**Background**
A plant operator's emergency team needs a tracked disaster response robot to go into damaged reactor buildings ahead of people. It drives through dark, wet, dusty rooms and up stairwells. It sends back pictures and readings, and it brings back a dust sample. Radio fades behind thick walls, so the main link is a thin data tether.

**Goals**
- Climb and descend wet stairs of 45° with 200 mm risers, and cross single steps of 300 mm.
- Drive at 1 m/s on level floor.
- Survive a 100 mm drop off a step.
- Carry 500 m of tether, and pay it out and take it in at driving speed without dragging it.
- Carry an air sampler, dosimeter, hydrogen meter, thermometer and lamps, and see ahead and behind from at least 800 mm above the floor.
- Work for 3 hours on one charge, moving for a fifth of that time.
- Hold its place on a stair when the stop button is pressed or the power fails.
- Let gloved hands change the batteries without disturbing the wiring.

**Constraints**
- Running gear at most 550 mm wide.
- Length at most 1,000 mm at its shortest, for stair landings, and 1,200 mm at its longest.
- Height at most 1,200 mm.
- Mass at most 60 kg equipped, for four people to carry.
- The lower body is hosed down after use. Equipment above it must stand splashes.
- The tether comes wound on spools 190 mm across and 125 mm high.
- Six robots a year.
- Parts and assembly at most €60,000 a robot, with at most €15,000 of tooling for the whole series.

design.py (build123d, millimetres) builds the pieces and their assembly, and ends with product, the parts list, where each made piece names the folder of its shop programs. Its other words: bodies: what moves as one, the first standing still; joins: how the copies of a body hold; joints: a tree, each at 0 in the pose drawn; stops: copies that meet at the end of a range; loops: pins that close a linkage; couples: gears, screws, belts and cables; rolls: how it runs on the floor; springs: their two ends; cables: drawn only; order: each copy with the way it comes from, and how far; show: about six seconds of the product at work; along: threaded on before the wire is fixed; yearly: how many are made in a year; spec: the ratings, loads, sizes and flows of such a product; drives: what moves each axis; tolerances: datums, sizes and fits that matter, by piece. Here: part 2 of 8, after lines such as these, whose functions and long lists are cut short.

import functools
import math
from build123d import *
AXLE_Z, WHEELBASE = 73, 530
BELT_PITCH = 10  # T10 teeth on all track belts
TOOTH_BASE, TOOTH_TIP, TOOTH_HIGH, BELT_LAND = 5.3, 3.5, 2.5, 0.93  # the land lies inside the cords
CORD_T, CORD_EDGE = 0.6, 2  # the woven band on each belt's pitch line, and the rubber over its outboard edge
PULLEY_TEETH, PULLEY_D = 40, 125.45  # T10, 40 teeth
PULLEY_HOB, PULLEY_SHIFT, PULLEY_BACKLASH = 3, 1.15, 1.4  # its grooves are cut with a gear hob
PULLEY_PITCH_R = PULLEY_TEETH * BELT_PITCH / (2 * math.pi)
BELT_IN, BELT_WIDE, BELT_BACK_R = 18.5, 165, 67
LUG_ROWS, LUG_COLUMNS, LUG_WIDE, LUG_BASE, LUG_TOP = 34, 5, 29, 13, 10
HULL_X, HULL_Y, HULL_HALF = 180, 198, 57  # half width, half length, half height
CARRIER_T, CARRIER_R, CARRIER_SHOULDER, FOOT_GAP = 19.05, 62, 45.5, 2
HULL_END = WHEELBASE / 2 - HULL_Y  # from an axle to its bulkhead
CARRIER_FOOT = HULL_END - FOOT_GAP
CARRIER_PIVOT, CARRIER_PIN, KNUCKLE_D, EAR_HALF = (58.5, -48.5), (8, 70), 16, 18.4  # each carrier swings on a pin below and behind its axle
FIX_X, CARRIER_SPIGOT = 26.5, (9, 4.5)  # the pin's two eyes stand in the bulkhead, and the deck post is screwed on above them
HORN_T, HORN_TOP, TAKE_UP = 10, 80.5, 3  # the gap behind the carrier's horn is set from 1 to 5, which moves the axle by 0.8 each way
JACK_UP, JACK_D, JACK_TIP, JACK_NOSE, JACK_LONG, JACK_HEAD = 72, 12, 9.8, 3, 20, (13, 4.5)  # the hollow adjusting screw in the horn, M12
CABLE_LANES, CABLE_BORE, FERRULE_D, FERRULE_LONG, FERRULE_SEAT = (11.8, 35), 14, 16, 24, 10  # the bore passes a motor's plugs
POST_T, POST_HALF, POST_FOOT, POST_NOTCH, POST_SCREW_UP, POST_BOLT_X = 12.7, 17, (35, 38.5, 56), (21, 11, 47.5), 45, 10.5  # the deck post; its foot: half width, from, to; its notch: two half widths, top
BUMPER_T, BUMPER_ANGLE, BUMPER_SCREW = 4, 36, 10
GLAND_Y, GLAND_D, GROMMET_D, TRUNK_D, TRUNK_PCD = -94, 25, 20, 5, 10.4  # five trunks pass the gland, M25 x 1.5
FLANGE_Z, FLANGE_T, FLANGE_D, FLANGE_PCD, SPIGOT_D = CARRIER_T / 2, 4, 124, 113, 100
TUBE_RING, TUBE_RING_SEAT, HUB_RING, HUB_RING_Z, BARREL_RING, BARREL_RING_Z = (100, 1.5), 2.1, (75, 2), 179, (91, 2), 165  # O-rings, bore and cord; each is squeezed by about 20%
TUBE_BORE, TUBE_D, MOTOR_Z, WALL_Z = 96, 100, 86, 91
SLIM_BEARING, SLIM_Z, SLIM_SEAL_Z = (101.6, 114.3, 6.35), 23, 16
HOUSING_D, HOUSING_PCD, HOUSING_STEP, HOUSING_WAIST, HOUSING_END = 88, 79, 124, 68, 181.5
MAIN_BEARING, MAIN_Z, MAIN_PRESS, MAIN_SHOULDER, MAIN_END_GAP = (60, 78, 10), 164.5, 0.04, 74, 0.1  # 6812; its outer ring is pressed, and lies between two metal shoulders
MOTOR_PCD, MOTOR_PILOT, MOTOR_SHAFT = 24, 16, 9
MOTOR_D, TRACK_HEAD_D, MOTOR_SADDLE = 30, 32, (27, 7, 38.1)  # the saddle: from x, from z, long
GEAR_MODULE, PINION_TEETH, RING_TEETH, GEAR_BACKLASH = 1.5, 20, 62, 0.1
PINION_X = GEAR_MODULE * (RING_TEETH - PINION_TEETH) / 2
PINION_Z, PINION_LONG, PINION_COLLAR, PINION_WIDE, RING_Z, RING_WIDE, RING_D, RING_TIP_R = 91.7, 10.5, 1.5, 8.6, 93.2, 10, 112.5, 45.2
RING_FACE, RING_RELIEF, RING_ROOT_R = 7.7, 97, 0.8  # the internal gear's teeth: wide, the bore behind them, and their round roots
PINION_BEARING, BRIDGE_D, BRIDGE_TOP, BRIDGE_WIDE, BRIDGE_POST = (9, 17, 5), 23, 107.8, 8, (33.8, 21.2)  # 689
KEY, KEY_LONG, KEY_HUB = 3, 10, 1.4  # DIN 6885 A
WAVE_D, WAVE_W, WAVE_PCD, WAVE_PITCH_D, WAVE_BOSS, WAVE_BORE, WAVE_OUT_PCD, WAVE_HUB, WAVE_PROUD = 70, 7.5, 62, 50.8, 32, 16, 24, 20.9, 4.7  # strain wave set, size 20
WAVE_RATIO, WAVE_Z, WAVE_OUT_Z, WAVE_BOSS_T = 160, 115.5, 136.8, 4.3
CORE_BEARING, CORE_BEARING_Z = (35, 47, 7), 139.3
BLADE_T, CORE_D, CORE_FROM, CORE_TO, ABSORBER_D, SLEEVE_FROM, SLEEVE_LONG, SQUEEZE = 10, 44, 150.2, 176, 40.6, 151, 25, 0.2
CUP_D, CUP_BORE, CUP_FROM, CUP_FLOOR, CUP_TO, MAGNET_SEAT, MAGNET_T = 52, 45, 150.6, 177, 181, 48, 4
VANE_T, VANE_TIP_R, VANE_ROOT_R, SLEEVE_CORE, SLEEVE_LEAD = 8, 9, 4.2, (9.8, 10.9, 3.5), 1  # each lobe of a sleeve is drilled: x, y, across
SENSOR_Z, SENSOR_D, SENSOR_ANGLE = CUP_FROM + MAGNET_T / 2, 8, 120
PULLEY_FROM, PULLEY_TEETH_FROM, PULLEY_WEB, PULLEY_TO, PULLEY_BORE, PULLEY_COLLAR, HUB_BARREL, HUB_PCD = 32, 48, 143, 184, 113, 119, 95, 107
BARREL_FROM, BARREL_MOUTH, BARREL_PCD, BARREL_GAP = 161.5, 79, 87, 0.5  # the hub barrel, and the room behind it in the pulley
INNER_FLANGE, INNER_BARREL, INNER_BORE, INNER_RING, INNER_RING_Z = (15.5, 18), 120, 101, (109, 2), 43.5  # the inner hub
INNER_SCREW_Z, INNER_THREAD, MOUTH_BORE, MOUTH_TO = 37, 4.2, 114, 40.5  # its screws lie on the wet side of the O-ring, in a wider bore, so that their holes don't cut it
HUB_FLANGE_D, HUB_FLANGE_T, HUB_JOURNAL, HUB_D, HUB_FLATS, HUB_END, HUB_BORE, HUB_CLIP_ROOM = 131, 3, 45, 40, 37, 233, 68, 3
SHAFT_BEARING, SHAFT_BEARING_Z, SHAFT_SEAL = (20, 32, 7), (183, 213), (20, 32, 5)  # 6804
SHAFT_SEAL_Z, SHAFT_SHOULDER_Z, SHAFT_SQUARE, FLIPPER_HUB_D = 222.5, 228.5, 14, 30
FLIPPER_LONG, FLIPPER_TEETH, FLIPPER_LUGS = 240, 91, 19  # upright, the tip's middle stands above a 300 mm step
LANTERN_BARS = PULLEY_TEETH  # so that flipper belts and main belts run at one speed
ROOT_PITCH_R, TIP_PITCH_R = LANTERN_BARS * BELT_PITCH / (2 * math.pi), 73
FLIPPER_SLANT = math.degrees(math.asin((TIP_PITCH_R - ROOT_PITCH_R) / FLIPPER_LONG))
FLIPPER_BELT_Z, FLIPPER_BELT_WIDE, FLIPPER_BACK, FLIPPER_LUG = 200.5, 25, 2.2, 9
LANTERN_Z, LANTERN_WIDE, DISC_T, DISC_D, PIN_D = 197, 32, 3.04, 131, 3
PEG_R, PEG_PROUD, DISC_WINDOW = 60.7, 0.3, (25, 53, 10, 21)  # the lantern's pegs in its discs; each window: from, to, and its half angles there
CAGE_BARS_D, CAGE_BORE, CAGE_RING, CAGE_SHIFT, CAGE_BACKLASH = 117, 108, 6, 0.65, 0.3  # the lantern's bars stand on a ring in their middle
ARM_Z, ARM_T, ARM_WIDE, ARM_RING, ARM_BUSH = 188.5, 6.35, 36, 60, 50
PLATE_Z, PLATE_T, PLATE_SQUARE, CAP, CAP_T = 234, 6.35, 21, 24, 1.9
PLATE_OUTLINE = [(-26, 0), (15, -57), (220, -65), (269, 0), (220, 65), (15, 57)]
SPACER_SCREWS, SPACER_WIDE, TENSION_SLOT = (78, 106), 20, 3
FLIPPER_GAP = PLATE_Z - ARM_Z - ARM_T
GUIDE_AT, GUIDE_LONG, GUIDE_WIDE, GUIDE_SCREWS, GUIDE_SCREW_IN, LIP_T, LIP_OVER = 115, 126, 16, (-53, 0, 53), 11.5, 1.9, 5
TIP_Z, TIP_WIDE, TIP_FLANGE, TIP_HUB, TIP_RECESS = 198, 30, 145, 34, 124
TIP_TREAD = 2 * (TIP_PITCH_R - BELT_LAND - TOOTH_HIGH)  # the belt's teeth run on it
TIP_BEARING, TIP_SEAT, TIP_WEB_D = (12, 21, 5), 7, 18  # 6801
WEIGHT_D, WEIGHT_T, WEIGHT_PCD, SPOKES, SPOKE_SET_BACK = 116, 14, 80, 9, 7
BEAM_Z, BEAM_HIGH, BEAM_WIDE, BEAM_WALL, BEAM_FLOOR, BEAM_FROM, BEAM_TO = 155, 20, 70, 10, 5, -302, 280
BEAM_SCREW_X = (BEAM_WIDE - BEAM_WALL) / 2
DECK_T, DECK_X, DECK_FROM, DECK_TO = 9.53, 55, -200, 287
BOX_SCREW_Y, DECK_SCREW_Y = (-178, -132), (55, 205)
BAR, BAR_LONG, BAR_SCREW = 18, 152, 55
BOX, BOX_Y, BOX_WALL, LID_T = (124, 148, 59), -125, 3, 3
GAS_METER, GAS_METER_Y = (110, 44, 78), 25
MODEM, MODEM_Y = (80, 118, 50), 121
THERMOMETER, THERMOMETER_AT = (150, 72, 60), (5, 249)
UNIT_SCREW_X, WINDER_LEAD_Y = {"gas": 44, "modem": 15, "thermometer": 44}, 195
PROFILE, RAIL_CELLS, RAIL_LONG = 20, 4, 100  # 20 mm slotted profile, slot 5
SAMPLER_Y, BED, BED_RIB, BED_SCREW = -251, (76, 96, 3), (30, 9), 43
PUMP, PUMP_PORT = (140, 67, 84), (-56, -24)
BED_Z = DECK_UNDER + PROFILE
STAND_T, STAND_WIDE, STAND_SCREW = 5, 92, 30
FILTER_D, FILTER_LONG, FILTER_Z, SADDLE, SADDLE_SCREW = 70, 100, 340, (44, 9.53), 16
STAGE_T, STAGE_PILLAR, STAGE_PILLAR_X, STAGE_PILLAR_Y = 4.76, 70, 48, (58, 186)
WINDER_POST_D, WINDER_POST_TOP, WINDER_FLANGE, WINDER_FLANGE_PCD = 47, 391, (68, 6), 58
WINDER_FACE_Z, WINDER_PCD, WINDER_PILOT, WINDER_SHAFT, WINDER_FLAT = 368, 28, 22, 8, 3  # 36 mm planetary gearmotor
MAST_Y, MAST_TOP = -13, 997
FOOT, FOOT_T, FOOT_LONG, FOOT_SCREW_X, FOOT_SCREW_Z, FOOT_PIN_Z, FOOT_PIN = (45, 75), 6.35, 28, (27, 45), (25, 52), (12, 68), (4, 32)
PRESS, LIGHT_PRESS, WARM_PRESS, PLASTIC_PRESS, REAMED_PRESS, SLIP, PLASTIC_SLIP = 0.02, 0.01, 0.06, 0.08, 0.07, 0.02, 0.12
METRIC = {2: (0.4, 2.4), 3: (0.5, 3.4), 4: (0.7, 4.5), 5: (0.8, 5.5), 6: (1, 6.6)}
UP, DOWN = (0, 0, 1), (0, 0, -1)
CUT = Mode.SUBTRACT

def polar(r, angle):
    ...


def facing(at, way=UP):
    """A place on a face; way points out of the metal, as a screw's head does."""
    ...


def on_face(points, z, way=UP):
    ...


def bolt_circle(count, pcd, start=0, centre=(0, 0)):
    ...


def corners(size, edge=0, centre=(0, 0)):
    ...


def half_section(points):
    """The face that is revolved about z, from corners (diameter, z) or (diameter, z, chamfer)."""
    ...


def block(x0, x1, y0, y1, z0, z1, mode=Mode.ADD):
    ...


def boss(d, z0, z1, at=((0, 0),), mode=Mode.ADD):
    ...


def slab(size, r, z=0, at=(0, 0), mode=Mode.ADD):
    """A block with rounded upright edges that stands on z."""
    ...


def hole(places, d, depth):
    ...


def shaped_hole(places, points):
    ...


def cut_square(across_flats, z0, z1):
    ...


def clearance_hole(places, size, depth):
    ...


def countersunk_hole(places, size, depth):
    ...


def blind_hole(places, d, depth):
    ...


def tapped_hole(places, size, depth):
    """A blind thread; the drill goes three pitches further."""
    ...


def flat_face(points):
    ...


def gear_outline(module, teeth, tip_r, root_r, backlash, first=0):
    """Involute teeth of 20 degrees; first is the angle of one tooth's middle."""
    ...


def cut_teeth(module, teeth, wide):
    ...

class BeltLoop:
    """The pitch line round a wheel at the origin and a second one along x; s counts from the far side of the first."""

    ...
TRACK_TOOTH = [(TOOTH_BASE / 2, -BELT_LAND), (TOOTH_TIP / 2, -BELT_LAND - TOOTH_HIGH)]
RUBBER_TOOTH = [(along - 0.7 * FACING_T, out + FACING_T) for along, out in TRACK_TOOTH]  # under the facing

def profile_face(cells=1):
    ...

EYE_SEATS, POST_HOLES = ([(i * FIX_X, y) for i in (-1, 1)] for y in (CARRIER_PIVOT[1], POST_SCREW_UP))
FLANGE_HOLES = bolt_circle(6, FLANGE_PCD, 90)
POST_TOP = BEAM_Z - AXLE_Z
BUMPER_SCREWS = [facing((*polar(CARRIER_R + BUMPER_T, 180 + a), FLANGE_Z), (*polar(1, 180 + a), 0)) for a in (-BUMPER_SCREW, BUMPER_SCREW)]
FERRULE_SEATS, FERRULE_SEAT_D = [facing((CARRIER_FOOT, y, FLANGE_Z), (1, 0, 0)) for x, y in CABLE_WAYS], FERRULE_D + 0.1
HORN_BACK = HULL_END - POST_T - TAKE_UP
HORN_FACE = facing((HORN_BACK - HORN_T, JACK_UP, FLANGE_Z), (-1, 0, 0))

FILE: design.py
@functools.cache
def make_axle_carrier():  # between the belts; x points to the hull. The belts and the robot's weight press its horn toward the deck post, with 3 kN at the most
    mouth, (pivot_x, pivot_y), horn = SPIGOT_D + 2 * TUBE_RING_SEAT, CARRIER_PIVOT, HORN_BACK - HORN_T
    low = pivot_y - KNUCKLE_D / 2
    with BuildPart() as carrier:
        with BuildSketch() as flat:
            Circle(CARRIER_R)
            Polygon((0, low), (pivot_x, low), (pivot_x, pivot_y), (CARRIER_FOOT, pivot_y), (CARRIER_FOOT, CARRIER_SHOULDER), (HORN_BACK, CARRIER_SHOULDER), (HORN_BACK, HORN_TOP), (horn, HORN_TOP), (horn, CARRIER_R), (0, CARRIER_R), align=None)
            with Locations(CARRIER_PIVOT):
                Circle(KNUCKLE_D / 2)
            for corner in ((HORN_BACK, CARRIER_SHOULDER), (horn, CARRIER_R), (CARRIER_FOOT, pivot_y + KNUCKLE_D / 4), (CARRIER_R / 2, low)):
                fillet(flat.vertices().sort_by_distance(corner)[0], 4)
        extrude(amount=CARRIER_T)
        boss(KNUCKLE_D, FLANGE_Z - EAR_HALF, FLANGE_Z + EAR_HALF, [CARRIER_PIVOT])
        hole(on_face([CARRIER_PIVOT], FLANGE_Z + EAR_HALF), CARRIER_PIN[0] - PRESS, 2 * EAR_HALF)
        shaped_hole([facing((0, 0, 0))], [(0, 0), (mouth, 0), (SPIGOT_D, TUBE_RING_SEAT), (SPIGOT_D, CARRIER_T - TUBE_RING_SEAT), (mouth, CARRIER_T), (0, CARRIER_T)])  # an O-ring is crushed in each chamfer
        hole(on_face(bolt_circle(6, FLANGE_PCD), CARRIER_T), 4, CARRIER_T)  # tapped M4
        hole(FERRULE_SEATS, CABLE_BORE, CARRIER_FOOT - 24)
        hole(FERRULE_SEATS, FERRULE_SEAT_D, FERRULE_SEAT)
        hole([HORN_FACE], JACK_D, HORN_T)  # tapped M12
        tapped_hole([at * Pos(0, 0, -BUMPER_T) for at in BUMPER_SCREWS], 3, 7)
    return carrier.part


EYE_PIN_Z = HULL_END - CARRIER_PIVOT[0]
CARRIER_EYE = [(0, -CARRIER_SPIGOT[1]), (CARRIER_SPIGOT[0] - 0.03, -CARRIER_SPIGOT[1], 0.4), (CARRIER_SPIGOT[0] - 0.03, 0), (KNUCKLE_D, 0, 0.3), (KNUCKLE_D, EYE_PIN_Z + KNUCKLE_D / 2, 2.5), (0, EYE_PIN_Z + KNUCKLE_D / 2)]
EYE_BORE, EYE_FOOT = facing((KNUCKLE_D / 2, 0, EYE_PIN_Z), (1, 0, 0)), facing((0, 0, -CARRIER_SPIGOT[1]), DOWN)


@functools.cache
def make_carrier_eye():  # z = 0 stands on the bulkhead; the pulley's flange passes its chamfer
    with BuildPart() as eye:
        revolve(half_section(CARRIER_EYE), Axis.Z)
        hole([EYE_BORE], CARRIER_PIN[0] + 0.03, KNUCKLE_D)
        hole([EYE_FOOT], 6, CARRIER_SPIGOT[1] + EYE_PIN_Z - 2)  # tapped M6
    return eye.part


@functools.cache
def make_deck_post():  # straddles the carrier, rises between the belts and carries the deck; z = 0 lies on the bulkhead
    (wide, low, high), (mouth, throat, notch) = POST_FOOT, POST_NOTCH
    half = [(throat, notch), (mouth, low), (wide, low), (wide, high), (POST_HALF, high), (POST_HALF, POST_TOP)]
    with BuildPart() as post:
        with BuildSketch() as flat:
            Polygon(*half, *[(-x, y) for x, y in half[::-1]], align=None)
            fillet(flat.vertices(), 1.5)
        extrude(amount=POST_T)
        hole(on_face(POST_HOLES + [(0, JACK_UP)], POST_T), 6, POST_T)  # tapped M6
        tapped_hole([facing((i * POST_BOLT_X, POST_TOP, POST_T / 2), (0, 1, 0)) for i in (-1, 1)], 6, 13)
    return post.part


@functools.cache
def make_nose_bumper():
    with BuildPart() as bumper:
        with BuildSketch():
            Circle(CARRIER_R + BUMPER_T)
            Circle(CARRIER_R, mode=CUT)
            Polygon((0, 0), polar(120, 180 - BUMPER_ANGLE), polar(120, 180 + BUMPER_ANGLE), align=None, mode=Mode.INTERSECT)
            with Locations(*[polar(CARRIER_R + BUMPER_T + 1.2, 180 + a) for a in (-29, -20, 0, 20, 29)]):
                Circle(3, mode=CUT)
        extrude(amount=CARRIER_T)
        countersunk_hole(BUMPER_SCREWS, 3, BUMPER_T + 1)
    return bumper.part


# ======== Axle unit: four alike, with a track drive in the rear two
FLIPPER_MOTOR_HOLES, TRACK_MOTOR_HOLES = bolt_circle(4, MOTOR_PCD, 45), bolt_circle(4, MOTOR_PCD, 45, (PINION_X, 0))
HOUSING_HOLES, WAVE_OUT_HOLES = bolt_circle(6, HOUSING_PCD)[1:], bolt_circle(8, WAVE_OUT_PCD)
WAVE_HOLES = [polar(WAVE_PCD / 2, a) for a in range(30, 360, 30) if a != SENSOR_ANGLE]  # none over the pinion, or where the sensor's lead passes
SENSOR_LEAD = polar(WAVE_PCD / 2, SENSOR_ANGLE)  # passes a spare hole of the circular spline
AXLE_TUBE = [(TUBE_BORE, FLANGE_Z - 4, 0.5), (SPIGOT_D - 0.1, FLANGE_Z - 4, 0.5), (SPIGOT_D - 0.1, FLANGE_Z), (FLANGE_D, FLANGE_Z, 0.5), (FLANGE_D, FLANGE_Z + FLANGE_T, 0.5),
             (SLIM_BEARING[0] - SLIP, FLANGE_Z + FLANGE_T), (SLIM_BEARING[0] - SLIP, 31), (TUBE_D, 32.5), (TUBE_D, WALL_Z + 1.5, 0.5), (HOUSING_D, WALL_Z + 1.5, 0.3), (HOUSING_D, WALL_Z),
             (MOTOR_PILOT, WALL_Z), (MOTOR_PILOT, MOTOR_Z), (TUBE_BORE, MOTOR_Z)]  # the slim bearing's inner ring stands still, and slides on
BRIDGE_HOLES = [(BRIDGE_POST[0], j * BRIDGE_POST[1]) for j in (-1, 1)]


@functools.cache
def make_axle_tube():
    with BuildPart() as tube:
        revolve(half_section(AXLE_TUBE), Axis.Z)
        countersunk_hole(on_face(FLANGE_HOLES, FLANGE_Z + FLANGE_T), 4, FLANGE_T)
        hole(on_face([(PINION_X, 0)], WALL_Z), MOTOR_PILOT, WALL_Z - MOTOR_Z)
        clearance_hole(on_face(FLIPPER_MOTOR_HOLES + TRACK_MOTOR_HOLES + [SENSOR_LEAD], WALL_Z), 3, WALL_Z - MOTOR_Z)
        clearance_hole(on_face(HOUSING_HOLES + BRIDGE_HOLES, WALL_Z), 4, WALL_Z - MOTOR_Z)
    return tube.part


@functools.cache
def make_motor_saddle():
    with BuildPart() as saddle:
        with BuildSketch() as flat:
            Circle(TUBE_BORE / 2 - 0.05)
            with Locations((MOTOR_SADDLE[0], 0)):
                Rectangle(TUBE_BORE, TUBE_BORE, align=(Align.MIN, Align.CENTER), mode=Mode.INTERSECT)
            with Locations((PINION_X, 0)):
                Circle(MOTOR_D / 2 + 0.05, mode=CUT)
            fillet(flat.vertices().filter_by(lambda v: abs(v.Y) > 1), 1)
        extrude(amount=MOTOR_SADDLE[2])
    return saddle.part


MAIN_CLIP_Z, CORE_SHOULDER_Z = MAIN_Z + MAIN_BEARING[2], CORE_BEARING_Z + CORE_BEARING[2]
MAIN_JOURNAL = MAIN_BEARING[0] - SLIP  # the main bearing's inner ring stands still, and slides on
CORE_JOURNAL, CORE_SEAT = CORE_BEARING[0] + LIGHT_PRESS, CORE_BEARING[1] - PRESS  # k5 and N7: both thin rings are pressed, so the bearing has clearance C3
REDUCER_HOUSING = [(WAVE_D + 0.6, WALL_Z, 0.5), (HOUSING_D - 0.04, WALL_Z, 0.3), (HOUSING_D - 0.04, HOUSING_STEP, 1), (HOUSING_WAIST, HOUSING_STEP), (HOUSING_WAIST, MAIN_Z, 1), (MAIN_JOURNAL, MAIN_Z),
                   (MAIN_JOURNAL, MAIN_CLIP_Z), (57, MAIN_CLIP_Z), (57, MAIN_CLIP_Z + 2.15), (MAIN_JOURNAL, MAIN_CLIP_Z + 2.15), (MAIN_JOURNAL, HOUSING_END, 0.5), (53, HOUSING_END, 0.5),
                   (53, CORE_SHOULDER_Z), (CORE_SEAT, CORE_SHOULDER_Z, 0.4), (CORE_SEAT, CORE_BEARING_Z), (44, CORE_BEARING_Z), (44, WAVE_OUT_Z + 1), (54, WAVE_OUT_Z + 1),
                   (54, WAVE_Z, 0.5), (WAVE_D + 0.02, WAVE_Z), (WAVE_D + 0.02, WAVE_Z - WAVE_W), (WAVE_D + 0.6, WAVE_Z - WAVE_W - 1)]  # groove for a circlip DIN 471 60 x 2
PINION_ROOM = (BRIDGE_POST[1] + BRIDGE_WIDE / 2 + 1, BRIDGE_TOP + 0.4)  # half its width, and its floor
SENSOR_PLACE = facing((*polar(HOUSING_WAIST / 2, SENSOR_ANGLE), SENSOR_Z), (*polar(1, SENSOR_ANGLE), 0))


@functools.cache
def make_reducer_housing():
    with BuildPart() as housing:
        revolve(half_section(REDUCER_HOUSING), Axis.Z)
        block(0, HOUSING_D, -PINION_ROOM[0], PINION_ROOM[0], WALL_Z, PINION_ROOM[1], CUT)  # room for the track pinion and its bridge
        tapped_hole(on_face(HOUSING_HOLES, WALL_Z, DOWN), 4, 8.5)
        tapped_hole(on_face(WAVE_HOLES, WAVE_Z, DOWN), 3, 5.5)
        hole([SENSOR_PLACE], SENSOR_D + 0.1, 10)
        hole(on_face([SENSOR_LEAD], WAVE_Z, DOWN), 3.5, SENSOR_Z - WAVE_Z - 1.5)
    return housing.part


OUTPUT_RING, OUTPUT_RING_T = (12, 34), 1.9
ABSORBER_CORE = [(0, WAVE_OUT_Z - 2.5), (WAVE_BORE - 0.03, WAVE_OUT_Z - 2.5, 0.5), (WAVE_BORE - 0.03, WAVE_OUT_Z), (CORE_JOURNAL, WAVE_OUT_Z, 0.5), (CORE_JOURNAL, CORE_SHOULDER_Z),
                 (38, CORE_SHOULDER_Z), (38, CORE_SHOULDER_Z + 0.7), (CORE_D, CORE_SHOULDER_Z + 0.7), (CORE_D, CORE_TO, 1), (0, CORE_TO)]


@functools.cache
def make_absorber_core():  # its collar keeps the sleeves in; its blade would meet the shaft's vanes if they failed
    with BuildPart() as core:
        revolve(half_section(ABSORBER_CORE), Axis.Z)
        for j in (-1, 1):
            block(-CORE_D, CORE_D, j * BLADE_T / 2, j * CORE_D, CORE_FROM, CORE_TO, CUT)
        tapped_hole(on_face(WAVE_OUT_HOLES, WAVE_OUT_Z, DOWN), 5, 9.2)  # the size 20 set's own 8 x M5; in class 12.9 they hold 158 N m
    return core.part


@functools.cache
def make_output_ring():  # spreads the screws' load over the flexspline's boss
    with BuildPart() as ring:
        boss(OUTPUT_RING[1], 0, OUTPUT_RING_T)
        hole([facing((0, 0, OUTPUT_RING_T))], OUTPUT_RING[0], OUTPUT_RING_T)
        clearance_hole(on_face(WAVE_OUT_HOLES, OUTPUT_RING_T), 5, OUTPUT_RING_T)
    return ring.part


def cup_pocket(out=0):
    """The flipper shaft's bore, into which two vanes stand; out widens it."""
    with BuildSketch(mode=Mode.PRIVATE) as pocket:
        Circle(CUP_BORE / 2 + out)
        with PolarLocations(VANE_TIP_R + CUP_BORE / 2, 2, 90):
            SlotOverall(CUP_BORE - 2 * out, VANE_T - 2 * out, mode=CUT)
        fillet(pocket.vertices().filter_by(lambda v: abs(v.Y) > CUP_BORE / 2 - 2), VANE_ROOT_R + out)
    return pocket.sketch


@functools.cache
def make_absorber_sleeve():  # two of urethane, 95 Shore A, each astride a vane and free to bulge; they give 9 degrees at 92 N m, and take 13 J up to 125 N m, enough for a 100 mm drop only if all four flippers land together
    face = (BLADE_T - SQUEEZE) / 2
    with BuildPart() as sleeve:
        with BuildSketch():
            add(cup_pocket(SQUEEZE / 2))
            Circle(ABSORBER_D / 2, mode=Mode.INTERSECT)
            with Locations((0, face)):
                Rectangle(CUP_D, CUP_D, align=(Align.CENTER, Align.MIN), mode=Mode.INTERSECT)
            with Locations(*[(i * SLEEVE_CORE[0], SLEEVE_CORE[1]) for i in (-1, 1)]):
                Circle(SLEEVE_CORE[2] / 2, mode=CUT)
        extrude(amount=SLEEVE_LONG)
        chamfer(sleeve.edges().filter_by(Axis.X).filter_by(lambda e: e.center().Z < 0.01).sort_by(Axis.Y)[0], SLEEVE_LEAD)  # leads the blade in
    return sleeve.part


SHAFT_CLIP_Z, SHAFT_END, JOURNAL, POCKET_FLOOR_R = SHAFT_BEARING_Z[1] + SHAFT_BEARING[2], PLATE_Z + PLATE_T - 0.3, SHAFT_BEARING[0] - SLIP, 0.76
FLIPPER_SHAFT = [(0, CUP_FROM), (MAGNET_SEAT, CUP_FROM, 0.5), (MAGNET_SEAT, CUP_FROM + MAGNET_T), (CUP_D, CUP_FROM + MAGNET_T), (CUP_D, CUP_TO, 1), (23, CUP_TO), (23, SHAFT_BEARING_Z[0]), (JOURNAL, SHAFT_BEARING_Z[0]),
                 (JOURNAL, SHAFT_CLIP_Z), (19, SHAFT_CLIP_Z), (19, SHAFT_CLIP_Z + 1.3), (JOURNAL, SHAFT_CLIP_Z + 1.3), (JOURNAL, SHAFT_END, 0.5), (0, SHAFT_END)]  # groove for a circlip DIN 471 20 x 1.2


@functools.cache
def make_flipper_shaft():  # hardened; ground where the seal runs and the bearings and the flipper's hub slide on
    with BuildPart() as shaft:
        revolve(half_section(FLIPPER_SHAFT), Axis.Z)
        with BuildSketch(Plane.XY.offset(CUP_FROM)):
            add(cup_pocket())
        extrude(amount=CUP_FLOOR - CUP_FROM, mode=CUT)
        fillet(shaft.faces(Select.LAST).filter_by(Plane.XY).sort_by(Axis.Z)[-1].edges(), POCKET_FLOOR_R)  # against cracks in the quench
        cut_square(SHAFT_SQUARE - SLIP, SHAFT_SHOULDER_Z, SHAFT_END)
        tapped_hole([facing((0, 0, SHAFT_END))], 5, 11)
    return shaft.part


FLIPPER_HUB_END = SHAFT_END + 0.1
FLIPPER_HUB = [(SHAFT_SQUARE - 0.5, SHAFT_SHOULDER_Z), (FLIPPER_HUB_D, SHAFT_SHOULDER_Z, 0.5), (FLIPPER_HUB_D, FLIPPER_HUB_END, 0.5), (SHAFT_SQUARE - 0.5, FLIPPER_HUB_END)]


@functools.cache
def make_flipper_hub():  # at 92 N m the shaft's square bears on it with 125 MPa, and its own square, pressed into the plate, with 100
    with BuildPart() as hub:
        revolve(half_section(FLIPPER_HUB), Axis.Z)
        cut_square(PLATE_SQUARE + PRESS, PLATE_Z, FLIPPER_HUB_END)
        block(-SHAFT_SQUARE / 2, SHAFT_SQUARE / 2, -SHAFT_SQUARE / 2, SHAFT_SQUARE / 2, SHAFT_SHOULDER_Z, FLIPPER_HUB_END, CUT)
    return hub.part


HUB_HOLES, BARREL_HOLES = bolt_circle(6, HUB_PCD), bolt_circle(6, BARREL_PCD, 30)
RING_PINS = [facing((*polar(PULLEY_D / 2, a), RING_Z + RING_WIDE / 2), (*polar(1, a), 0)) for a in (4.5, 94.5, 184.5, 274.5)]  # each through a tooth
RING_PIN_LONG = 10
SLIM_END, SLIM_SEAT, SPIGOT, MOUTH_SPIGOT = SLIM_Z + SLIM_BEARING[2], SLIM_BEARING[1] - WARM_PRESS, PULLEY_BORE - PLASTIC_SLIP, MOUTH_BORE - PLASTIC_SLIP
DRUM_SCREWS, DRUM_THREADS = ([facing((*polar(d / 2, a), INNER_SCREW_Z), (*polar(1, a), 0)) for a in range(0, 360, 60)] for d in (PULLEY_COLLAR, MOUTH_SPIGOT))
INNER_RING_FLOOR, INNER_RING_END = PULLEY_BORE - 1.6 * INNER_RING[1], INNER_RING_Z + 2.7
INNER_HUB = [(SLIM_SEAT, INNER_FLANGE[0], 0.5), (HUB_FLANGE_D, INNER_FLANGE[0], 0.5), (HUB_FLANGE_D, INNER_FLANGE[1], 1), (INNER_BARREL, INNER_FLANGE[1]), (INNER_BARREL, PULLEY_FROM, 0.5), (MOUTH_SPIGOT, PULLEY_FROM),
             (MOUTH_SPIGOT, MOUTH_TO - 0.5), (SPIGOT, MOUTH_TO + 1.5), (SPIGOT, INNER_RING_Z), (INNER_RING_FLOOR, INNER_RING_Z), (INNER_RING_FLOOR, INNER_RING_END), (SPIGOT, INNER_RING_END),
             (SPIGOT, PULLEY_TEETH_FROM, 0.5), (INNER_BORE, PULLEY_TEETH_FROM, 0.5), (INNER_BORE, SLIM_END + 1, 2), (110.5, SLIM_END + 1), (110.5, SLIM_END), (SLIM_SEAT, SLIM_END)]


@functools.cache
def make_inner_hub():  # a metal seat for slim bearing and seal, tight up to 65 C; its flange guides the main belt's inner edge; its threads are blind, so that no water passes them
    floor = INNER_THREAD + 0.6
    with BuildPart() as hub:
        revolve(half_section(INNER_HUB), Axis.Z)
        shaped_hole(DRUM_THREADS, [(0, 0), (3, 0), (3, -INNER_THREAD), (2.5, -INNER_THREAD), (2.5, -floor), (0, -floor - 0.75)])  # tapped M3
    return hub.part


MAIN_PULLEY = [(MOUTH_BORE, PULLEY_FROM, 0.5), (PULLEY_COLLAR, PULLEY_FROM), (PULLEY_COLLAR, PULLEY_TEETH_FROM), (PULLEY_D, PULLEY_TEETH_FROM), (PULLEY_D, PULLEY_TO), (HUB_BARREL, PULLEY_TO, 0.5), (HUB_BARREL, BARREL_FROM - BARREL_GAP),
               (73, BARREL_FROM - BARREL_GAP), (73, PULLEY_WEB, 1), (111, PULLEY_WEB), (111, RING_Z + RING_WIDE), (RING_D + PLASTIC_SLIP, RING_Z + RING_WIDE), (RING_D + PLASTIC_SLIP, RING_Z - 1), (PULLEY_BORE, RING_Z - 2),
               (PULLEY_BORE, MOUTH_TO + 2), (MOUTH_BORE, MOUTH_TO)]


def pulley_teeth(shift, backlash, first=0):
    root_r, thicker = PULLEY_HOB * (PULLEY_TEETH / 2 - 1.25 + shift), 2 * shift * PULLEY_HOB * math.tan(math.radians(20))
    return gear_outline(PULLEY_HOB, PULLEY_TEETH, PULLEY_D / 2, root_r, backlash - thicker, first)


def main_pulley(pin_holes):
    with BuildPart() as pulley:
        revolve(half_section(MAIN_PULLEY), Axis.Z)
        extrude(Plane.XY.offset(PULLEY_FROM) * pulley_teeth(PULLEY_SHIFT, PULLEY_BACKLASH, 180 / PULLEY_TEETH), PULLEY_TO - PULLEY_FROM, dir=UP, mode=Mode.INTERSECT)
        tapped_hole(on_face(HUB_HOLES, PULLEY_TO), 4, 14.5)
        countersunk_hole(DRUM_SCREWS, 3, (PULLEY_COLLAR - MOUTH_BORE) / 2 + 0.5)
        if pin_holes:
            hole(RING_PINS, PIN_D - REAMED_PRESS, 8)
    return pulley.part


@functools.cache
def make_idler_pulley():
    return main_pulley(False)

@functools.cache
def make_drive_pulley():  # four pins, tight in its wall, hold the internal gear
    return main_pulley(True)


def ring_gear_gap():
    """The room between two teeth, on +x, before its root is rounded."""
    with BuildSketch(mode=Mode.PRIVATE) as gaps:
        add(gear_outline(GEAR_MODULE, RING_TEETH, GEAR_MODULE * (RING_TEETH / 2 + 1.25), RING_TIP_R - 1.4, -GEAR_BACKLASH))
        Circle(RING_TIP_R - 1.2, mode=CUT)
    return gaps.faces().sort_by(Axis.X)[-1]


RING_GEAR = [(2 * RING_TIP_R, RING_Z, 1), (RING_D, RING_Z, 0.5), (RING_D, RING_Z + RING_WIDE, 0.5), (RING_RELIEF, RING_Z + RING_WIDE), (RING_RELIEF, RING_Z + RING_FACE), (2 * RING_TIP_R, RING_Z + RING_FACE)]


@functools.cache
def make_internal_gear():
    rounded = Face(ring_gear_gap().outer_wire().offset_2d(-RING_ROOT_R, Kind.INTERSECTION).offset_2d(RING_ROOT_R))
    with BuildPart() as gear:
        revolve(half_section(RING_GEAR), Axis.Z)
        with BuildSketch(Plane.XY.offset(RING_Z)):
            with PolarLocations(0, RING_TEETH):
                add(rounded)
        extrude(amount=RING_FACE, dir=UP, mode=CUT)
        blind_hole(RING_PINS, PIN_D, RING_PIN_LONG + 1.6)
    return gear.part


PINION_D, PINION_FACE = GEAR_MODULE * (PINION_TEETH + 2), PINION_COLLAR + PINION_WIDE
TRACK_PINION = [(MOTOR_SHAFT, 0, 0.25), (14, 0), (14, PINION_COLLAR), (PINION_D, PINION_COLLAR), (PINION_D, PINION_FACE, 1), (11.5, PINION_FACE), (11.5, PINION_LONG), (MOTOR_SHAFT, PINION_LONG, 0.25)]


@functools.cache
def make_track_pinion():  # its teeth and the internal gear's have a lead-in; the pulley is turned by hand as it slides on
    with BuildPart() as pinion:
        revolve(half_section(TRACK_PINION), Axis.Z)
        cut_teeth(GEAR_MODULE, PINION_TEETH, PINION_LONG)
        block(0, MOTOR_SHAFT / 2 + KEY_HUB, -KEY / 2, KEY / 2, 0, PINION_LONG, CUT)
    return pinion.part


BRIDGE_Z = PINION_Z + PINION_LONG
BRIDGE_SEAT = PINION_BEARING[1] - PRESS / 2


@functools.cache
def make_pinion_bridge():  # its bearing takes two thirds of the tooth force off the gearhead
    with BuildPart() as bridge:
        with BuildSketch(Plane.XY.offset(BRIDGE_Z)) as flat:
            with Locations((BRIDGE_POST[0], 0)):
                SlotCenterToCenter(2 * BRIDGE_POST[1], BRIDGE_WIDE, rotation=90)
            with Locations((PINION_X, 0)):
                Circle(BRIDGE_D / 2)
            fillet(flat.vertices().filter_by(lambda v: 1 < abs(v.Y) < BRIDGE_D / 2), 3.3)
        extrude(amount=BRIDGE_TOP - BRIDGE_Z)
        boss(BRIDGE_WIDE, WALL_Z, BRIDGE_Z, BRIDGE_HOLES)
        boss(BRIDGE_SEAT, BRIDGE_Z, BRIDGE_Z + PINION_BEARING[2], [(PINION_X, 0)], CUT)
        boss(PINION_BEARING[1] - 2, BRIDGE_Z, BRIDGE_TOP, [(PINION_X, 0)], CUT)
        tapped_hole(on_face(BRIDGE_HOLES, WALL_Z, DOWN), 4, 8.5)
    return bridge.part


HUB_CLIP_Z, HUB_FACE = LANTERN_Z + LANTERN_WIDE + 0.4, PULLEY_TO + HUB_FLANGE_T
BARREL_D, BARREL_RING_FLOOR, BARREL_RING_END = HUB_BARREL - PLASTIC_SLIP, HUB_BARREL - 1.6 * BARREL_RING[1], BARREL_RING_Z + 2.7
MAIN_SEAT, SHAFT_SEAT = MAIN_BEARING[1] - MAIN_PRESS, SHAFT_BEARING[1] - PRESS
BARREL = [(MAIN_SHOULDER, BARREL_FROM, 0.5), (BARREL_D, BARREL_FROM, 0.5), (BARREL_D, BARREL_RING_Z), (BARREL_RING_FLOOR, BARREL_RING_Z), (BARREL_RING_FLOOR, BARREL_RING_END), (BARREL_D, BARREL_RING_END),
          (BARREL_D, PULLEY_TO, 0.3), (BARREL_MOUTH + 1, PULLEY_TO), (BARREL_MOUTH, PULLEY_TO - 1), (BARREL_MOUTH, MAIN_CLIP_Z + 1), (MAIN_SEAT, MAIN_CLIP_Z), (MAIN_SEAT, MAIN_Z), (MAIN_SHOULDER, MAIN_Z)]


@functools.cache
def make_hub_barrel():  # the main bearing's outer ring turns under a standing load, so it is pressed in, on the bench; the circlip of the inner ring goes in through the mouth
    with BuildPart() as barrel:
        revolve(half_section(BARREL), Axis.Z)
        tapped_hole(on_face(BARREL_HOLES, PULLEY_TO), 4, 8.5)
    return barrel.part


HUB_PILOT, HUB_FROM, RING_FLOOR, RING_END = BARREL_MOUTH - 2 * SLIP, MAIN_CLIP_Z + MAIN_END_GAP, BARREL_MOUTH - 1.6 * HUB_RING[1], HUB_RING_Z + 2.7
PULLEY_HUB = [(MAIN_SHOULDER, HUB_FROM), (HUB_PILOT, HUB_FROM, 0.8), (HUB_PILOT, HUB_RING_Z), (RING_FLOOR, HUB_RING_Z), (RING_FLOOR, RING_END), (HUB_PILOT, RING_END),
              (HUB_PILOT, PULLEY_TO), (HUB_FLANGE_D, PULLEY_TO, 1), (HUB_FLANGE_D, HUB_FACE, 0.5), (HUB_JOURNAL - 0.06, HUB_FACE),
              (HUB_JOURNAL - 0.06, LANTERN_Z, 0.5), (HUB_D, LANTERN_Z), (HUB_D, HUB_CLIP_Z), (37.5, HUB_CLIP_Z), (37.5, HUB_CLIP_Z + 1.85), (HUB_D, HUB_CLIP_Z + 1.85), (HUB_D, HUB_END, 0.5),
              (SHAFT_SEAT, HUB_END, 0.5), (SHAFT_SEAT, SHAFT_BEARING_Z[1]), (29, SHAFT_BEARING_Z[1]), (29, SHAFT_BEARING_Z[0] + SHAFT_BEARING[2]), (SHAFT_SEAT, SHAFT_BEARING_Z[0] + SHAFT_BEARING[2]),
              (SHAFT_SEAT, SHAFT_BEARING_Z[0], 0.5), (HUB_BORE, SHAFT_BEARING_Z[0]), (HUB_BORE, MAIN_CLIP_Z + HUB_CLIP_ROOM, 0.5),
              (MAIN_SHOULDER, MAIN_CLIP_Z + HUB_CLIP_ROOM)]  # groove for a circlip DIN 471 40 x 1.75; the short rim beyond it bears 19 kN, against a side load under 1 kN


@functools.cache
def make_pulley_hub():  # its pilot centres it in the barrel and shuts the main bearing in; its flange guides the main belt; two flats drive the flipper's lantern
    with BuildPart() as hub:
        revolve(half_section(PULLEY_HUB), Axis.Z)
        for j in (-1, 1):
            block(-HUB_D, HUB_D, j * HUB_FLATS / 2, j * HUB_D, LANTERN_Z, HUB_END, CUT)
        countersunk_hole(on_face(HUB_HOLES + BARREL_HOLES, HUB_FACE), 4, HUB_FLANGE_T)
    return hub.part


MAIN_LOOP, FLIPPER_LOOP = BeltLoop(PULLEY_PITCH_R, PULLEY_PITCH_R, WHEELBASE), BeltLoop(ROOT_PITCH_R, TIP_PITCH_R, FLIPPER_LONG)
MAIN_TEETH, MAIN_BACK = round(MAIN_LOOP.length / BELT_PITCH), BELT_BACK_R - PULLEY_PITCH_R


@functools.cache
def make_belt_cord(loop, belt_wide):  # the tension member
    with BuildPart() as cord:
        extrude(Face(loop.line(CORD_T / 2), [loop.line(-CORD_T / 2)]), belt_wide - CORD_EDGE, dir=UP)
    return cord.part


@functools.cache
def make_belt_facing(loop, teeth, belt_wide):  # the teeth slide on it, over acetal with a friction of 0.25
    with BuildPart() as facing_cloth:
        extrude(Face(loop.toothed(teeth, RUBBER_TOOTH), [loop.toothed(teeth, TRACK_TOOTH)]), belt_wide, dir=UP)
    return facing_cloth.part


# Each main belt is its own tension spring: its polyester cord takes 100 kN for each unit of strain, and is fitted 0.2% longer, at 200 N a strand.
# 20 K change that by 95 N. Both belts come from one mould; 0.5 between their lengths makes 35 N, so the axles stay square.
@functools.cache
def make_main_belt():  # teeth and staggered lugs are cured in one piece round the cord, onto the facing
    step = (BELT_WIDE - LUG_WIDE) / (LUG_COLUMNS - 1)
    with BuildPart() as belt:
        extrude(MAIN_LOOP.band(MAIN_BACK, MAIN_TEETH, RUBBER_TOOTH), BELT_WIDE, dir=UP)
        lugs = [Pos(0, 0, column * step) * MAIN_LOOP.lug(MAIN_LOOP.length * (row + column % 2 / 2) / LUG_ROWS, MAIN_BACK - 1, AXLE_Z - PULLEY_PITCH_R, LUG_BASE, LUG_TOP)
                for column in range(LUG_COLUMNS) for row in range(LUG_ROWS)]
        extrude(lugs, LUG_WIDE, dir=UP)
        add(make_belt_cord(MAIN_LOOP, BELT_WIDE), mode=CUT)
    return belt.part


# ======== Flipper: x runs from the axle to the tip
@functools.cache
def make_flipper_belt():  # cured round its cord, onto its facing
    with BuildPart() as belt:
        extrude(FLIPPER_LOOP.band(FLIPPER_BACK, FLIPPER_TEETH, RUBBER_TOOTH), FLIPPER_BELT_WIDE, dir=UP)
        extrude([FLIPPER_LOOP.lug(FLIPPER_LOOP.length * (k + 0.5) / FLIPPER_LUGS, FLIPPER_BACK - 1, FLIPPER_LUG, 11, 9) for k in range(FLIPPER_LUGS)], FLIPPER_BELT_WIDE, dir=UP)
        add(make_belt_cord(FLIPPER_LOOP, FLIPPER_BELT_WIDE), mode=CUT)
    return belt.part


LANTERN_HOLES = bolt_circle(LANTERN_BARS, 2 * PEG_R)


@functools.cache
def make_lantern_disc():
    inner, outer, narrow, wide = DISC_WINDOW
    with BuildPart() as disc:
        with BuildSketch() as flat:
            Circle(DISC_D / 2)
            with PolarLocations(0, 6):
                Polygon(polar(inner, -narrow), polar(outer, -wide), polar(outer, wide), polar(inner, narrow), align=None, mode=CUT)
            fillet(flat.vertices().filter_by(lambda v: math.hypot(v.X, v.Y) < outer + 1), 3)
        extrude(amount=DISC_T)
        with BuildSketch():
            Circle(HUB_D / 2 + 0.1)
            Rectangle(2 * HUB_D, HUB_FLATS + 0.2, mode=Mode.INTERSECT)
        extrude(amount=DISC_T, mode=CUT)
        hole(on_face(LANTERN_HOLES, DISC_T), PIN_D + 0.2, DISC_T)
    return disc.part


CAGE_RING_Z = ((LANTERN_WIDE - CAGE_RING) / 2, (LANTERN_WIDE + CAGE_RING) / 2)
LANTERN_CAGE = [(CAGE_BARS_D, -PEG_PROUD), (PULLEY_D, -PEG_PROUD), (PULLEY_D, LANTERN_WIDE + PEG_PROUD), (CAGE_BARS_D, LANTERN_WIDE + PEG_PROUD),
                (CAGE_BARS_D, CAGE_RING_Z[1]), (CAGE_BORE, CAGE_RING_Z[1], 0.5), (CAGE_BORE, CAGE_RING_Z[0], 0.5), (CAGE_BARS_D, CAGE_RING_Z[0])]


@functools.cache
def make_lantern_cage():  # its bars have the main pulleys' flanks, and dirt falls through between them; the discs carry and drive it by a peg on each end of each bar
    with BuildPart() as cage:
        revolve(half_section(LANTERN_CAGE), Axis.Z)
        extrude(Plane.XY.offset(DISC_T) * pulley_teeth(CAGE_SHIFT, CAGE_BACKLASH), LANTERN_WIDE - 2 * DISC_T, dir=UP, mode=Mode.INTERSECT)
        boss(PIN_D, -PEG_PROUD, LANTERN_WIDE + PEG_PROUD, LANTERN_HOLES)
    return cage.part


SPACER_HOLES = [(x, 0) for x in SPACER_SCREWS]
GUIDE_RUN = ROOT_PITCH_R - BELT_LAND - TOOTH_HIGH - 0.3  # the belt's teeth pass 0.3 off the guide
GUIDES = [Rot(0, 0, j * FLIPPER_SLANT) * Pos(GUIDE_AT, j * GUIDE_RUN) * Rot(0, 0, 90 - 90 * j) for j in (1, -1)]
GUIDE_HOLES = [(x, -GUIDE_SCREW_IN) for x in GUIDE_SCREWS]
PLATE_GUIDE_HOLES = [tuple((at * Pos(x, y)).position)[:2] for at in GUIDES for x, y in GUIDE_HOLES]


@functools.cache
def make_flipper_plate():
    with BuildPart() as plate:
        with BuildSketch() as flat:
            Polygon(*PLATE_OUTLINE, align=None)
            fillet(flat.vertices().filter_by(lambda v: v.Y == 0), 20)
            fillet(flat.vertices().filter_by(lambda v: abs(v.Y) > 50), 8)
            Rectangle(PLATE_SQUARE, PLATE_SQUARE, mode=CUT)
            with Locations((FLIPPER_LONG, 0)):
                SlotCenterToCenter(TENSION_SLOT, METRIC[5][1], mode=CUT)
        extrude(amount=PLATE_T)
        countersunk_hole(on_face(SPACER_HOLES, PLATE_T), 4, PLATE_T)
        clearance_hole(on_face(PLATE_GUIDE_HOLES, PLATE_T), 3, PLATE_T)
    return plate.part


@functools.cache
def make_shaft_cap():
    with BuildPart() as cap:
        with BuildSketch():
            RectangleRounded(CAP, CAP, 1.5)
        extrude(amount=CAP_T)
        clearance_hole([facing((0, 0, CAP_T))], 5, CAP_T)
    return cap.part


@functools.cache
def make_inner_arm():  # its ring rides on the pulley hub
    with BuildPart() as arm:
        with BuildSketch() as flat:
            Circle(ARM_RING / 2)
            Rectangle(FLIPPER_LONG + 12, ARM_WIDE, align=(Align.MIN, Align.CENTER))
            fillet(flat.vertices().filter_by(lambda v: abs(v.Y) > 1), 6)
            with Locations((FLIPPER_LONG, 0)):
                SlotCenterToCenter(TENSION_SLOT, METRIC[5][1], mode=CUT)
        extrude(amount=ARM_T)
        hole([facing((0, 0, ARM_T))], ARM_BUSH, ARM_T)
        countersunk_hole(on_face(SPACER_HOLES, 0, DOWN), 4, ARM_T)
    return arm.part


@functools.cache
def make_flipper_spacer():
    with BuildPart() as spacer:
        with BuildSketch():
            with Locations((sum(SPACER_SCREWS) / 2, 0)):
                RectangleRounded(SPACER_SCREWS[1] - SPACER_SCREWS[0] + 14, SPACER_WIDE, 4)
        extrude(amount=FLIPPER_GAP)
        tapped_hole(on_face(SPACER_HOLES, FLIPPER_GAP) + on_face(SPACER_HOLES, 0, DOWN), 4, 11)
    return spacer.part


GUIDE_Z = FLIPPER_BELT_Z - 0.5
GUIDE_HIGH, LIP_HOLES = PLATE_Z - GUIDE_Z, GUIDE_HOLES[::2]


@functools.cache
def make_belt_guide():  # backs the flipper belt's straight run; y = 0 is its sliding face
    with BuildPart() as guide:
        slab((GUIDE_LONG, GUIDE_WIDE, GUIDE_HIGH), 4, at=(0, -GUIDE_WIDE / 2))
        tapped_hole(on_face(GUIDE_HOLES, GUIDE_HIGH) + on_face(LIP_HOLES, 0, DOWN), 3, 10.5)
    return guide.part


@functools.cache
def make_guide_lip():  # keeps the belt on; it is screwed on last
    with BuildPart() as lip:
        slab((GUIDE_LONG, GUIDE_WIDE + LIP_OVER, LIP_T), 4, at=(0, (LIP_OVER - GUIDE_WIDE) / 2))
        clearance_hole(on_face(LIP_HOLES, LIP_T), 3, LIP_T)
    return lip.part


TIP_BEARING_Z = (TIP_Z + TIP_SEAT - TIP_BEARING[2], TIP_Z + TIP_WIDE - TIP_SEAT)
AXLE_COLLAR, TIP_SLEEVE_LONG = TIP_BEARING_Z[0] - ARM_Z - ARM_T, PLATE_Z - TIP_BEARING_Z[1] - TIP_BEARING[2] - 0.1
TIP_AXLE = [(0, 0), (14.5, 0, 0.3), (14.5, AXLE_COLLAR), (TIP_BEARING[0], AXLE_COLLAR), (TIP_BEARING[0], FLIPPER_GAP, 0.5), (0, FLIPPER_GAP)]
TIP_SLEEVE = [(12.1, 0, 0.3), (14.5, 0), (14.5, TIP_SLEEVE_LONG), (12.1, TIP_SLEEVE_LONG, 0.3)]
TIP_SEAT_D = TIP_BEARING[1] - PLASTIC_PRESS
TIP_WHEEL = [(TIP_SEAT_D, 0, 0.5), (TIP_FLANGE, 0, 0.5), (TIP_FLANGE, 2), (TIP_TREAD, 2), (TIP_TREAD, TIP_WIDE - 2), (TIP_FLANGE, TIP_WIDE - 2), (TIP_FLANGE, TIP_WIDE, 0.5), (TIP_SEAT_D, TIP_WIDE, 0.5),
             (TIP_SEAT_D, TIP_WIDE - TIP_SEAT), (TIP_WEB_D, TIP_WIDE - TIP_SEAT), (TIP_WEB_D, TIP_SEAT), (TIP_SEAT_D, TIP_SEAT)]
TIP_WEIGHT = [(TIP_HUB + 0.3, 0, 0.5), (WEIGHT_D - 0.3, 0, 0.5), (WEIGHT_D - 0.3, WEIGHT_T, 0.5), (TIP_HUB + 0.3, WEIGHT_T, 0.5)]
WEIGHT_HOLES, WEIGHT_FLOOR = bolt_circle(6, WEIGHT_PCD, 15), TIP_WIDE - 4


@functools.cache
def make_tip_axle():
    with BuildPart() as axle:
        revolve(half_section(TIP_AXLE), Axis.Z)
        tapped_hole([facing((0, 0, 0), DOWN), facing((0, 0, FLIPPER_GAP))], 5, 11)
    return axle.part


@functools.cache
def make_tip_sleeve():
    with BuildPart() as sleeve:
        revolve(half_section(TIP_SLEEVE), Axis.Z)
    return sleeve.part


def face_recess(d, z0, z1):
    with Locations((0, 0, 0)):
        revolve(half_section([(TIP_HUB, z0), (d, z0), (d, z1), (TIP_HUB, z1)]), Axis.Z, mode=CUT)


@functools.cache
def make_front_tip_wheel():
    with BuildPart() as wheel:
        revolve(half_section(TIP_WHEEL), Axis.Z)
        face_recess(WEIGHT_D, 0, WEIGHT_T)
        face_recess(TIP_RECESS, WEIGHT_FLOOR, TIP_WIDE)
        clearance_hole(on_face(WEIGHT_HOLES, WEIGHT_FLOOR), 4, WEIGHT_FLOOR)
    return wheel.part


@functools.cache
def make_tip_weight():
    with BuildPart() as weight:
        revolve(half_section(TIP_WEIGHT), Axis.Z)
        hole(on_face(WEIGHT_HOLES, WEIGHT_T), 4, WEIGHT_T)  # tapped M4
    return weight.part


@functools.cache
def make_rear_tip_wheel():
    with BuildSketch() as window:
        with BuildLine():
            ThreePointArc(polar(23, 0), polar(42, 16), polar(59, 44))
            ThreePointArc(polar(59, 44), polar(59, 58), polar(59, 76))
            ThreePointArc(polar(59, 76), polar(42, 48), polar(23, 29))
            Line(polar(23, 29), polar(23, 0))
        make_face()
        fillet(window.vertices(), 3.4)
    with BuildPart() as wheel:
        revolve(half_section(TIP_WHEEL), Axis.Z)
        face_recess(TIP_RECESS, 0, SPOKE_SET_BACK)
        face_recess(TIP_RECESS, TIP_WIDE - SPOKE_SET_BACK, TIP_WIDE)
        with BuildSketch():
            with PolarLocations(0, SPOKES):
                add(window.sketch)
        extrude(amount=TIP_WIDE, mode=CUT)
    return wheel.part


# ======== Deck
BEAM_SECTION = [(i * x, z) for i, half in ((1, 1), (-1, -1)) for x, z in [(BEAM_WIDE / 2, 0), (BEAM_WIDE / 2, BEAM_HIGH), (BEAM_WIDE / 2 - BEAM_WALL, BEAM_HIGH), (BEAM_WIDE / 2 - BEAM_WALL, BEAM_FLOOR)][::half]]
POST_BOLTS = corners((2 * POST_BOLT_X, 2 * HULL_Y + POST_T))
BOX_SCREWS, DECK_SCREWS = ([(i * BEAM_SCREW_X, y) for y in rows for i in (-1, 1)] for rows in (BOX_SCREW_Y, DECK_SCREW_Y))
BED_HOLES, BED_SCREWS = (corners((2 * BEAM_SCREW_X, 2 * BED_SCREW), 0, (0, y)) for y in (0, SAMPLER_Y))
UNIT_AT = {"gas": (0, GAS_METER_Y), "modem": (0, MODEM_Y), "thermometer": THERMOMETER_AT}
UNIT_SCREWS = [(x + i * UNIT_SCREW_X[unit], y) for unit, (x, y) in UNIT_AT.items() for i in (-1, 1)]
STAGE_PILLARS = [(i * STAGE_PILLAR_X, y) for y in STAGE_PILLAR_Y for i in (-1, 1)]
FOOT_BOLTS = [(i * x, MAST_Y) for i in (1, -1) for x in FOOT_SCREW_X]
DUCT_D = 34


def make_deck_beam():  # a channel that is also the cable duct
    with BuildPart() as beam:
        extrude(Plane.XZ.offset(-BEAM_TO) * flat_face(BEAM_SECTION), BEAM_TO - BEAM_FROM, dir=(0, -1, 0))
        clearance_hole(on_face(POST_BOLTS, BEAM_FLOOR), 6, BEAM_FLOOR)
        hole(on_face([(0, GLAND_Y)], BEAM_FLOOR), GROMMET_D, BEAM_FLOOR)
        tapped_hole(on_face(BOX_SCREWS + DECK_SCREWS + BED_SCREWS, BEAM_HIGH), 4, 12)
    return beam.part


def make_deck_plate():
    with BuildPart() as plate:
        slab((2 * DECK_X, DECK_TO - DECK_FROM, DECK_T), 3, at=(0, (DECK_FROM + DECK_TO) / 2))
        hole(on_face([(0, GLAND_Y), (0, WINDER_LEAD_Y)], DECK_T), DUCT_D, DECK_T)
        clearance_hole(on_face(BOX_SCREWS + DECK_SCREWS + UNIT_SCREWS, DECK_T), 4, DECK_T)
        hole(on_face(STAGE_PILLARS, DECK_T), 4, DECK_T)  # tapped M4
        hole(on_face(FOOT_BOLTS, DECK_T), 6, DECK_T)  # tapped M6
        tapped_hole([facing((i * DECK_X, BOX_Y + j * BAR_SCREW, DECK_T / 2), (i, 0, 0)) for i in (-1, 1) for j in (-1, 1)], 4, 8.5)
    return plate.part


BAR_HOLES = [facing((BAR / 2, j * BAR_SCREW, (BAR - DECK_T) / 2), (1, 0, 0)) for j in (-1, 1)]


@functools.cache
def make_side_bar():  # widens the deck under the clear box
    with BuildPart() as bar:
        Box(BAR, BAR_LONG, BAR)
        clearance_hole(BAR_HOLES, 4, BAR)
    return bar.part


# ======== Dust sampler
def make_sampler_rail():
    with BuildPart() as rail:
        extrude(profile_face(RAIL_CELLS), RAIL_LONG, dir=UP)
        clearance_hole([facing((x, PROFILE / 2, RAIL_LONG / 2 + y), (0, 1, 0)) for x, y in BED_HOLES], 4, PROFILE)
    return rail.part


PUMP_HOLES, RIB_TOP = [(0, -15), (0, 15)], BED[2] + BED_RIB[1]


def make_sampler_bed():
    with BuildPart() as bed:
        slab(BED, 3)
        block(-BED_RIB[0] / 2, BED_RIB[0] / 2, -BED[1] / 2, BED[1] / 2, 0, RIB_TOP)
        clearance_hole(on_face(BED_HOLES, BED[2]), 4, BED[2])
        countersunk_hole(on_face(PUMP_HOLES, 0, DOWN), 4, RIB_TOP)
        tapped_hole([facing((i * BED_RIB[0] / 2, j * STAND_SCREW, BED[2] + BED_RIB[1] / 2), (i, 0, 0)) for i in (-1, 1) for j in (-1, 1)], 3, 8)
    return bed.part


STAND_Z, PUMP_Z, SADDLE_Z = BED_Z + BED[2], BED_Z + RIB_TOP, FILTER_Z - FILTER_D / 2 - SADDLE[1]
STAND_HOLES = [(i * x, y) for x, y in ((STAND_SCREW, BED_RIB[1] / 2), (SADDLE_SCREW, SADDLE_Z + SADDLE[1] / 2 - STAND_Z)) for i in (-1, 1)]


@functools.cache
def make_sampler_stand():  # the pump passes its window, and the filter holder lies in its notch
    high = FILTER_Z - STAND_Z
    with BuildPart() as stand:
        with BuildSketch() as flat:
            Rectangle(STAND_WIDE, high, align=(Align.CENTER, Align.MIN))
            with Locations((0, high)):
                Circle(FILTER_D / 2 + 0.2, mode=CUT)
            fillet(flat.vertices(), 3)
            with Locations((0, BED_RIB[1] + PUMP[2] / 2)):
                RectangleRounded(PUMP[1] + 0.6, PUMP[2] + 0.6, 6, mode=CUT)
        extrude(amount=STAND_T)
        clearance_hole(on_face(STAND_HOLES, STAND_T), 3, STAND_T)
    return stand.part


def make_filter_saddle():
    with BuildPart() as saddle:
        slab((BED_RIB[0], *SADDLE), 1)
        clearance_hole([facing((0, 0, SADDLE[1]))], 5, SADDLE[1])
        tapped_hole([facing((i * BED_RIB[0] / 2, j * SADDLE_SCREW, SADDLE[1] / 2), (i, 0, 0)) for i in (-1, 1) for j in (-1, 1)], 3, 8)
    return saddle.part


# ======== Winder: its pieces stand about the spool's axis, some with z counted from the floor
POST_FLANGE_HOLES, WINDER_HOLES = bolt_circle(4, WINDER_FLANGE_PCD, 45), bolt_circle(4, WINDER_PCD, 45)
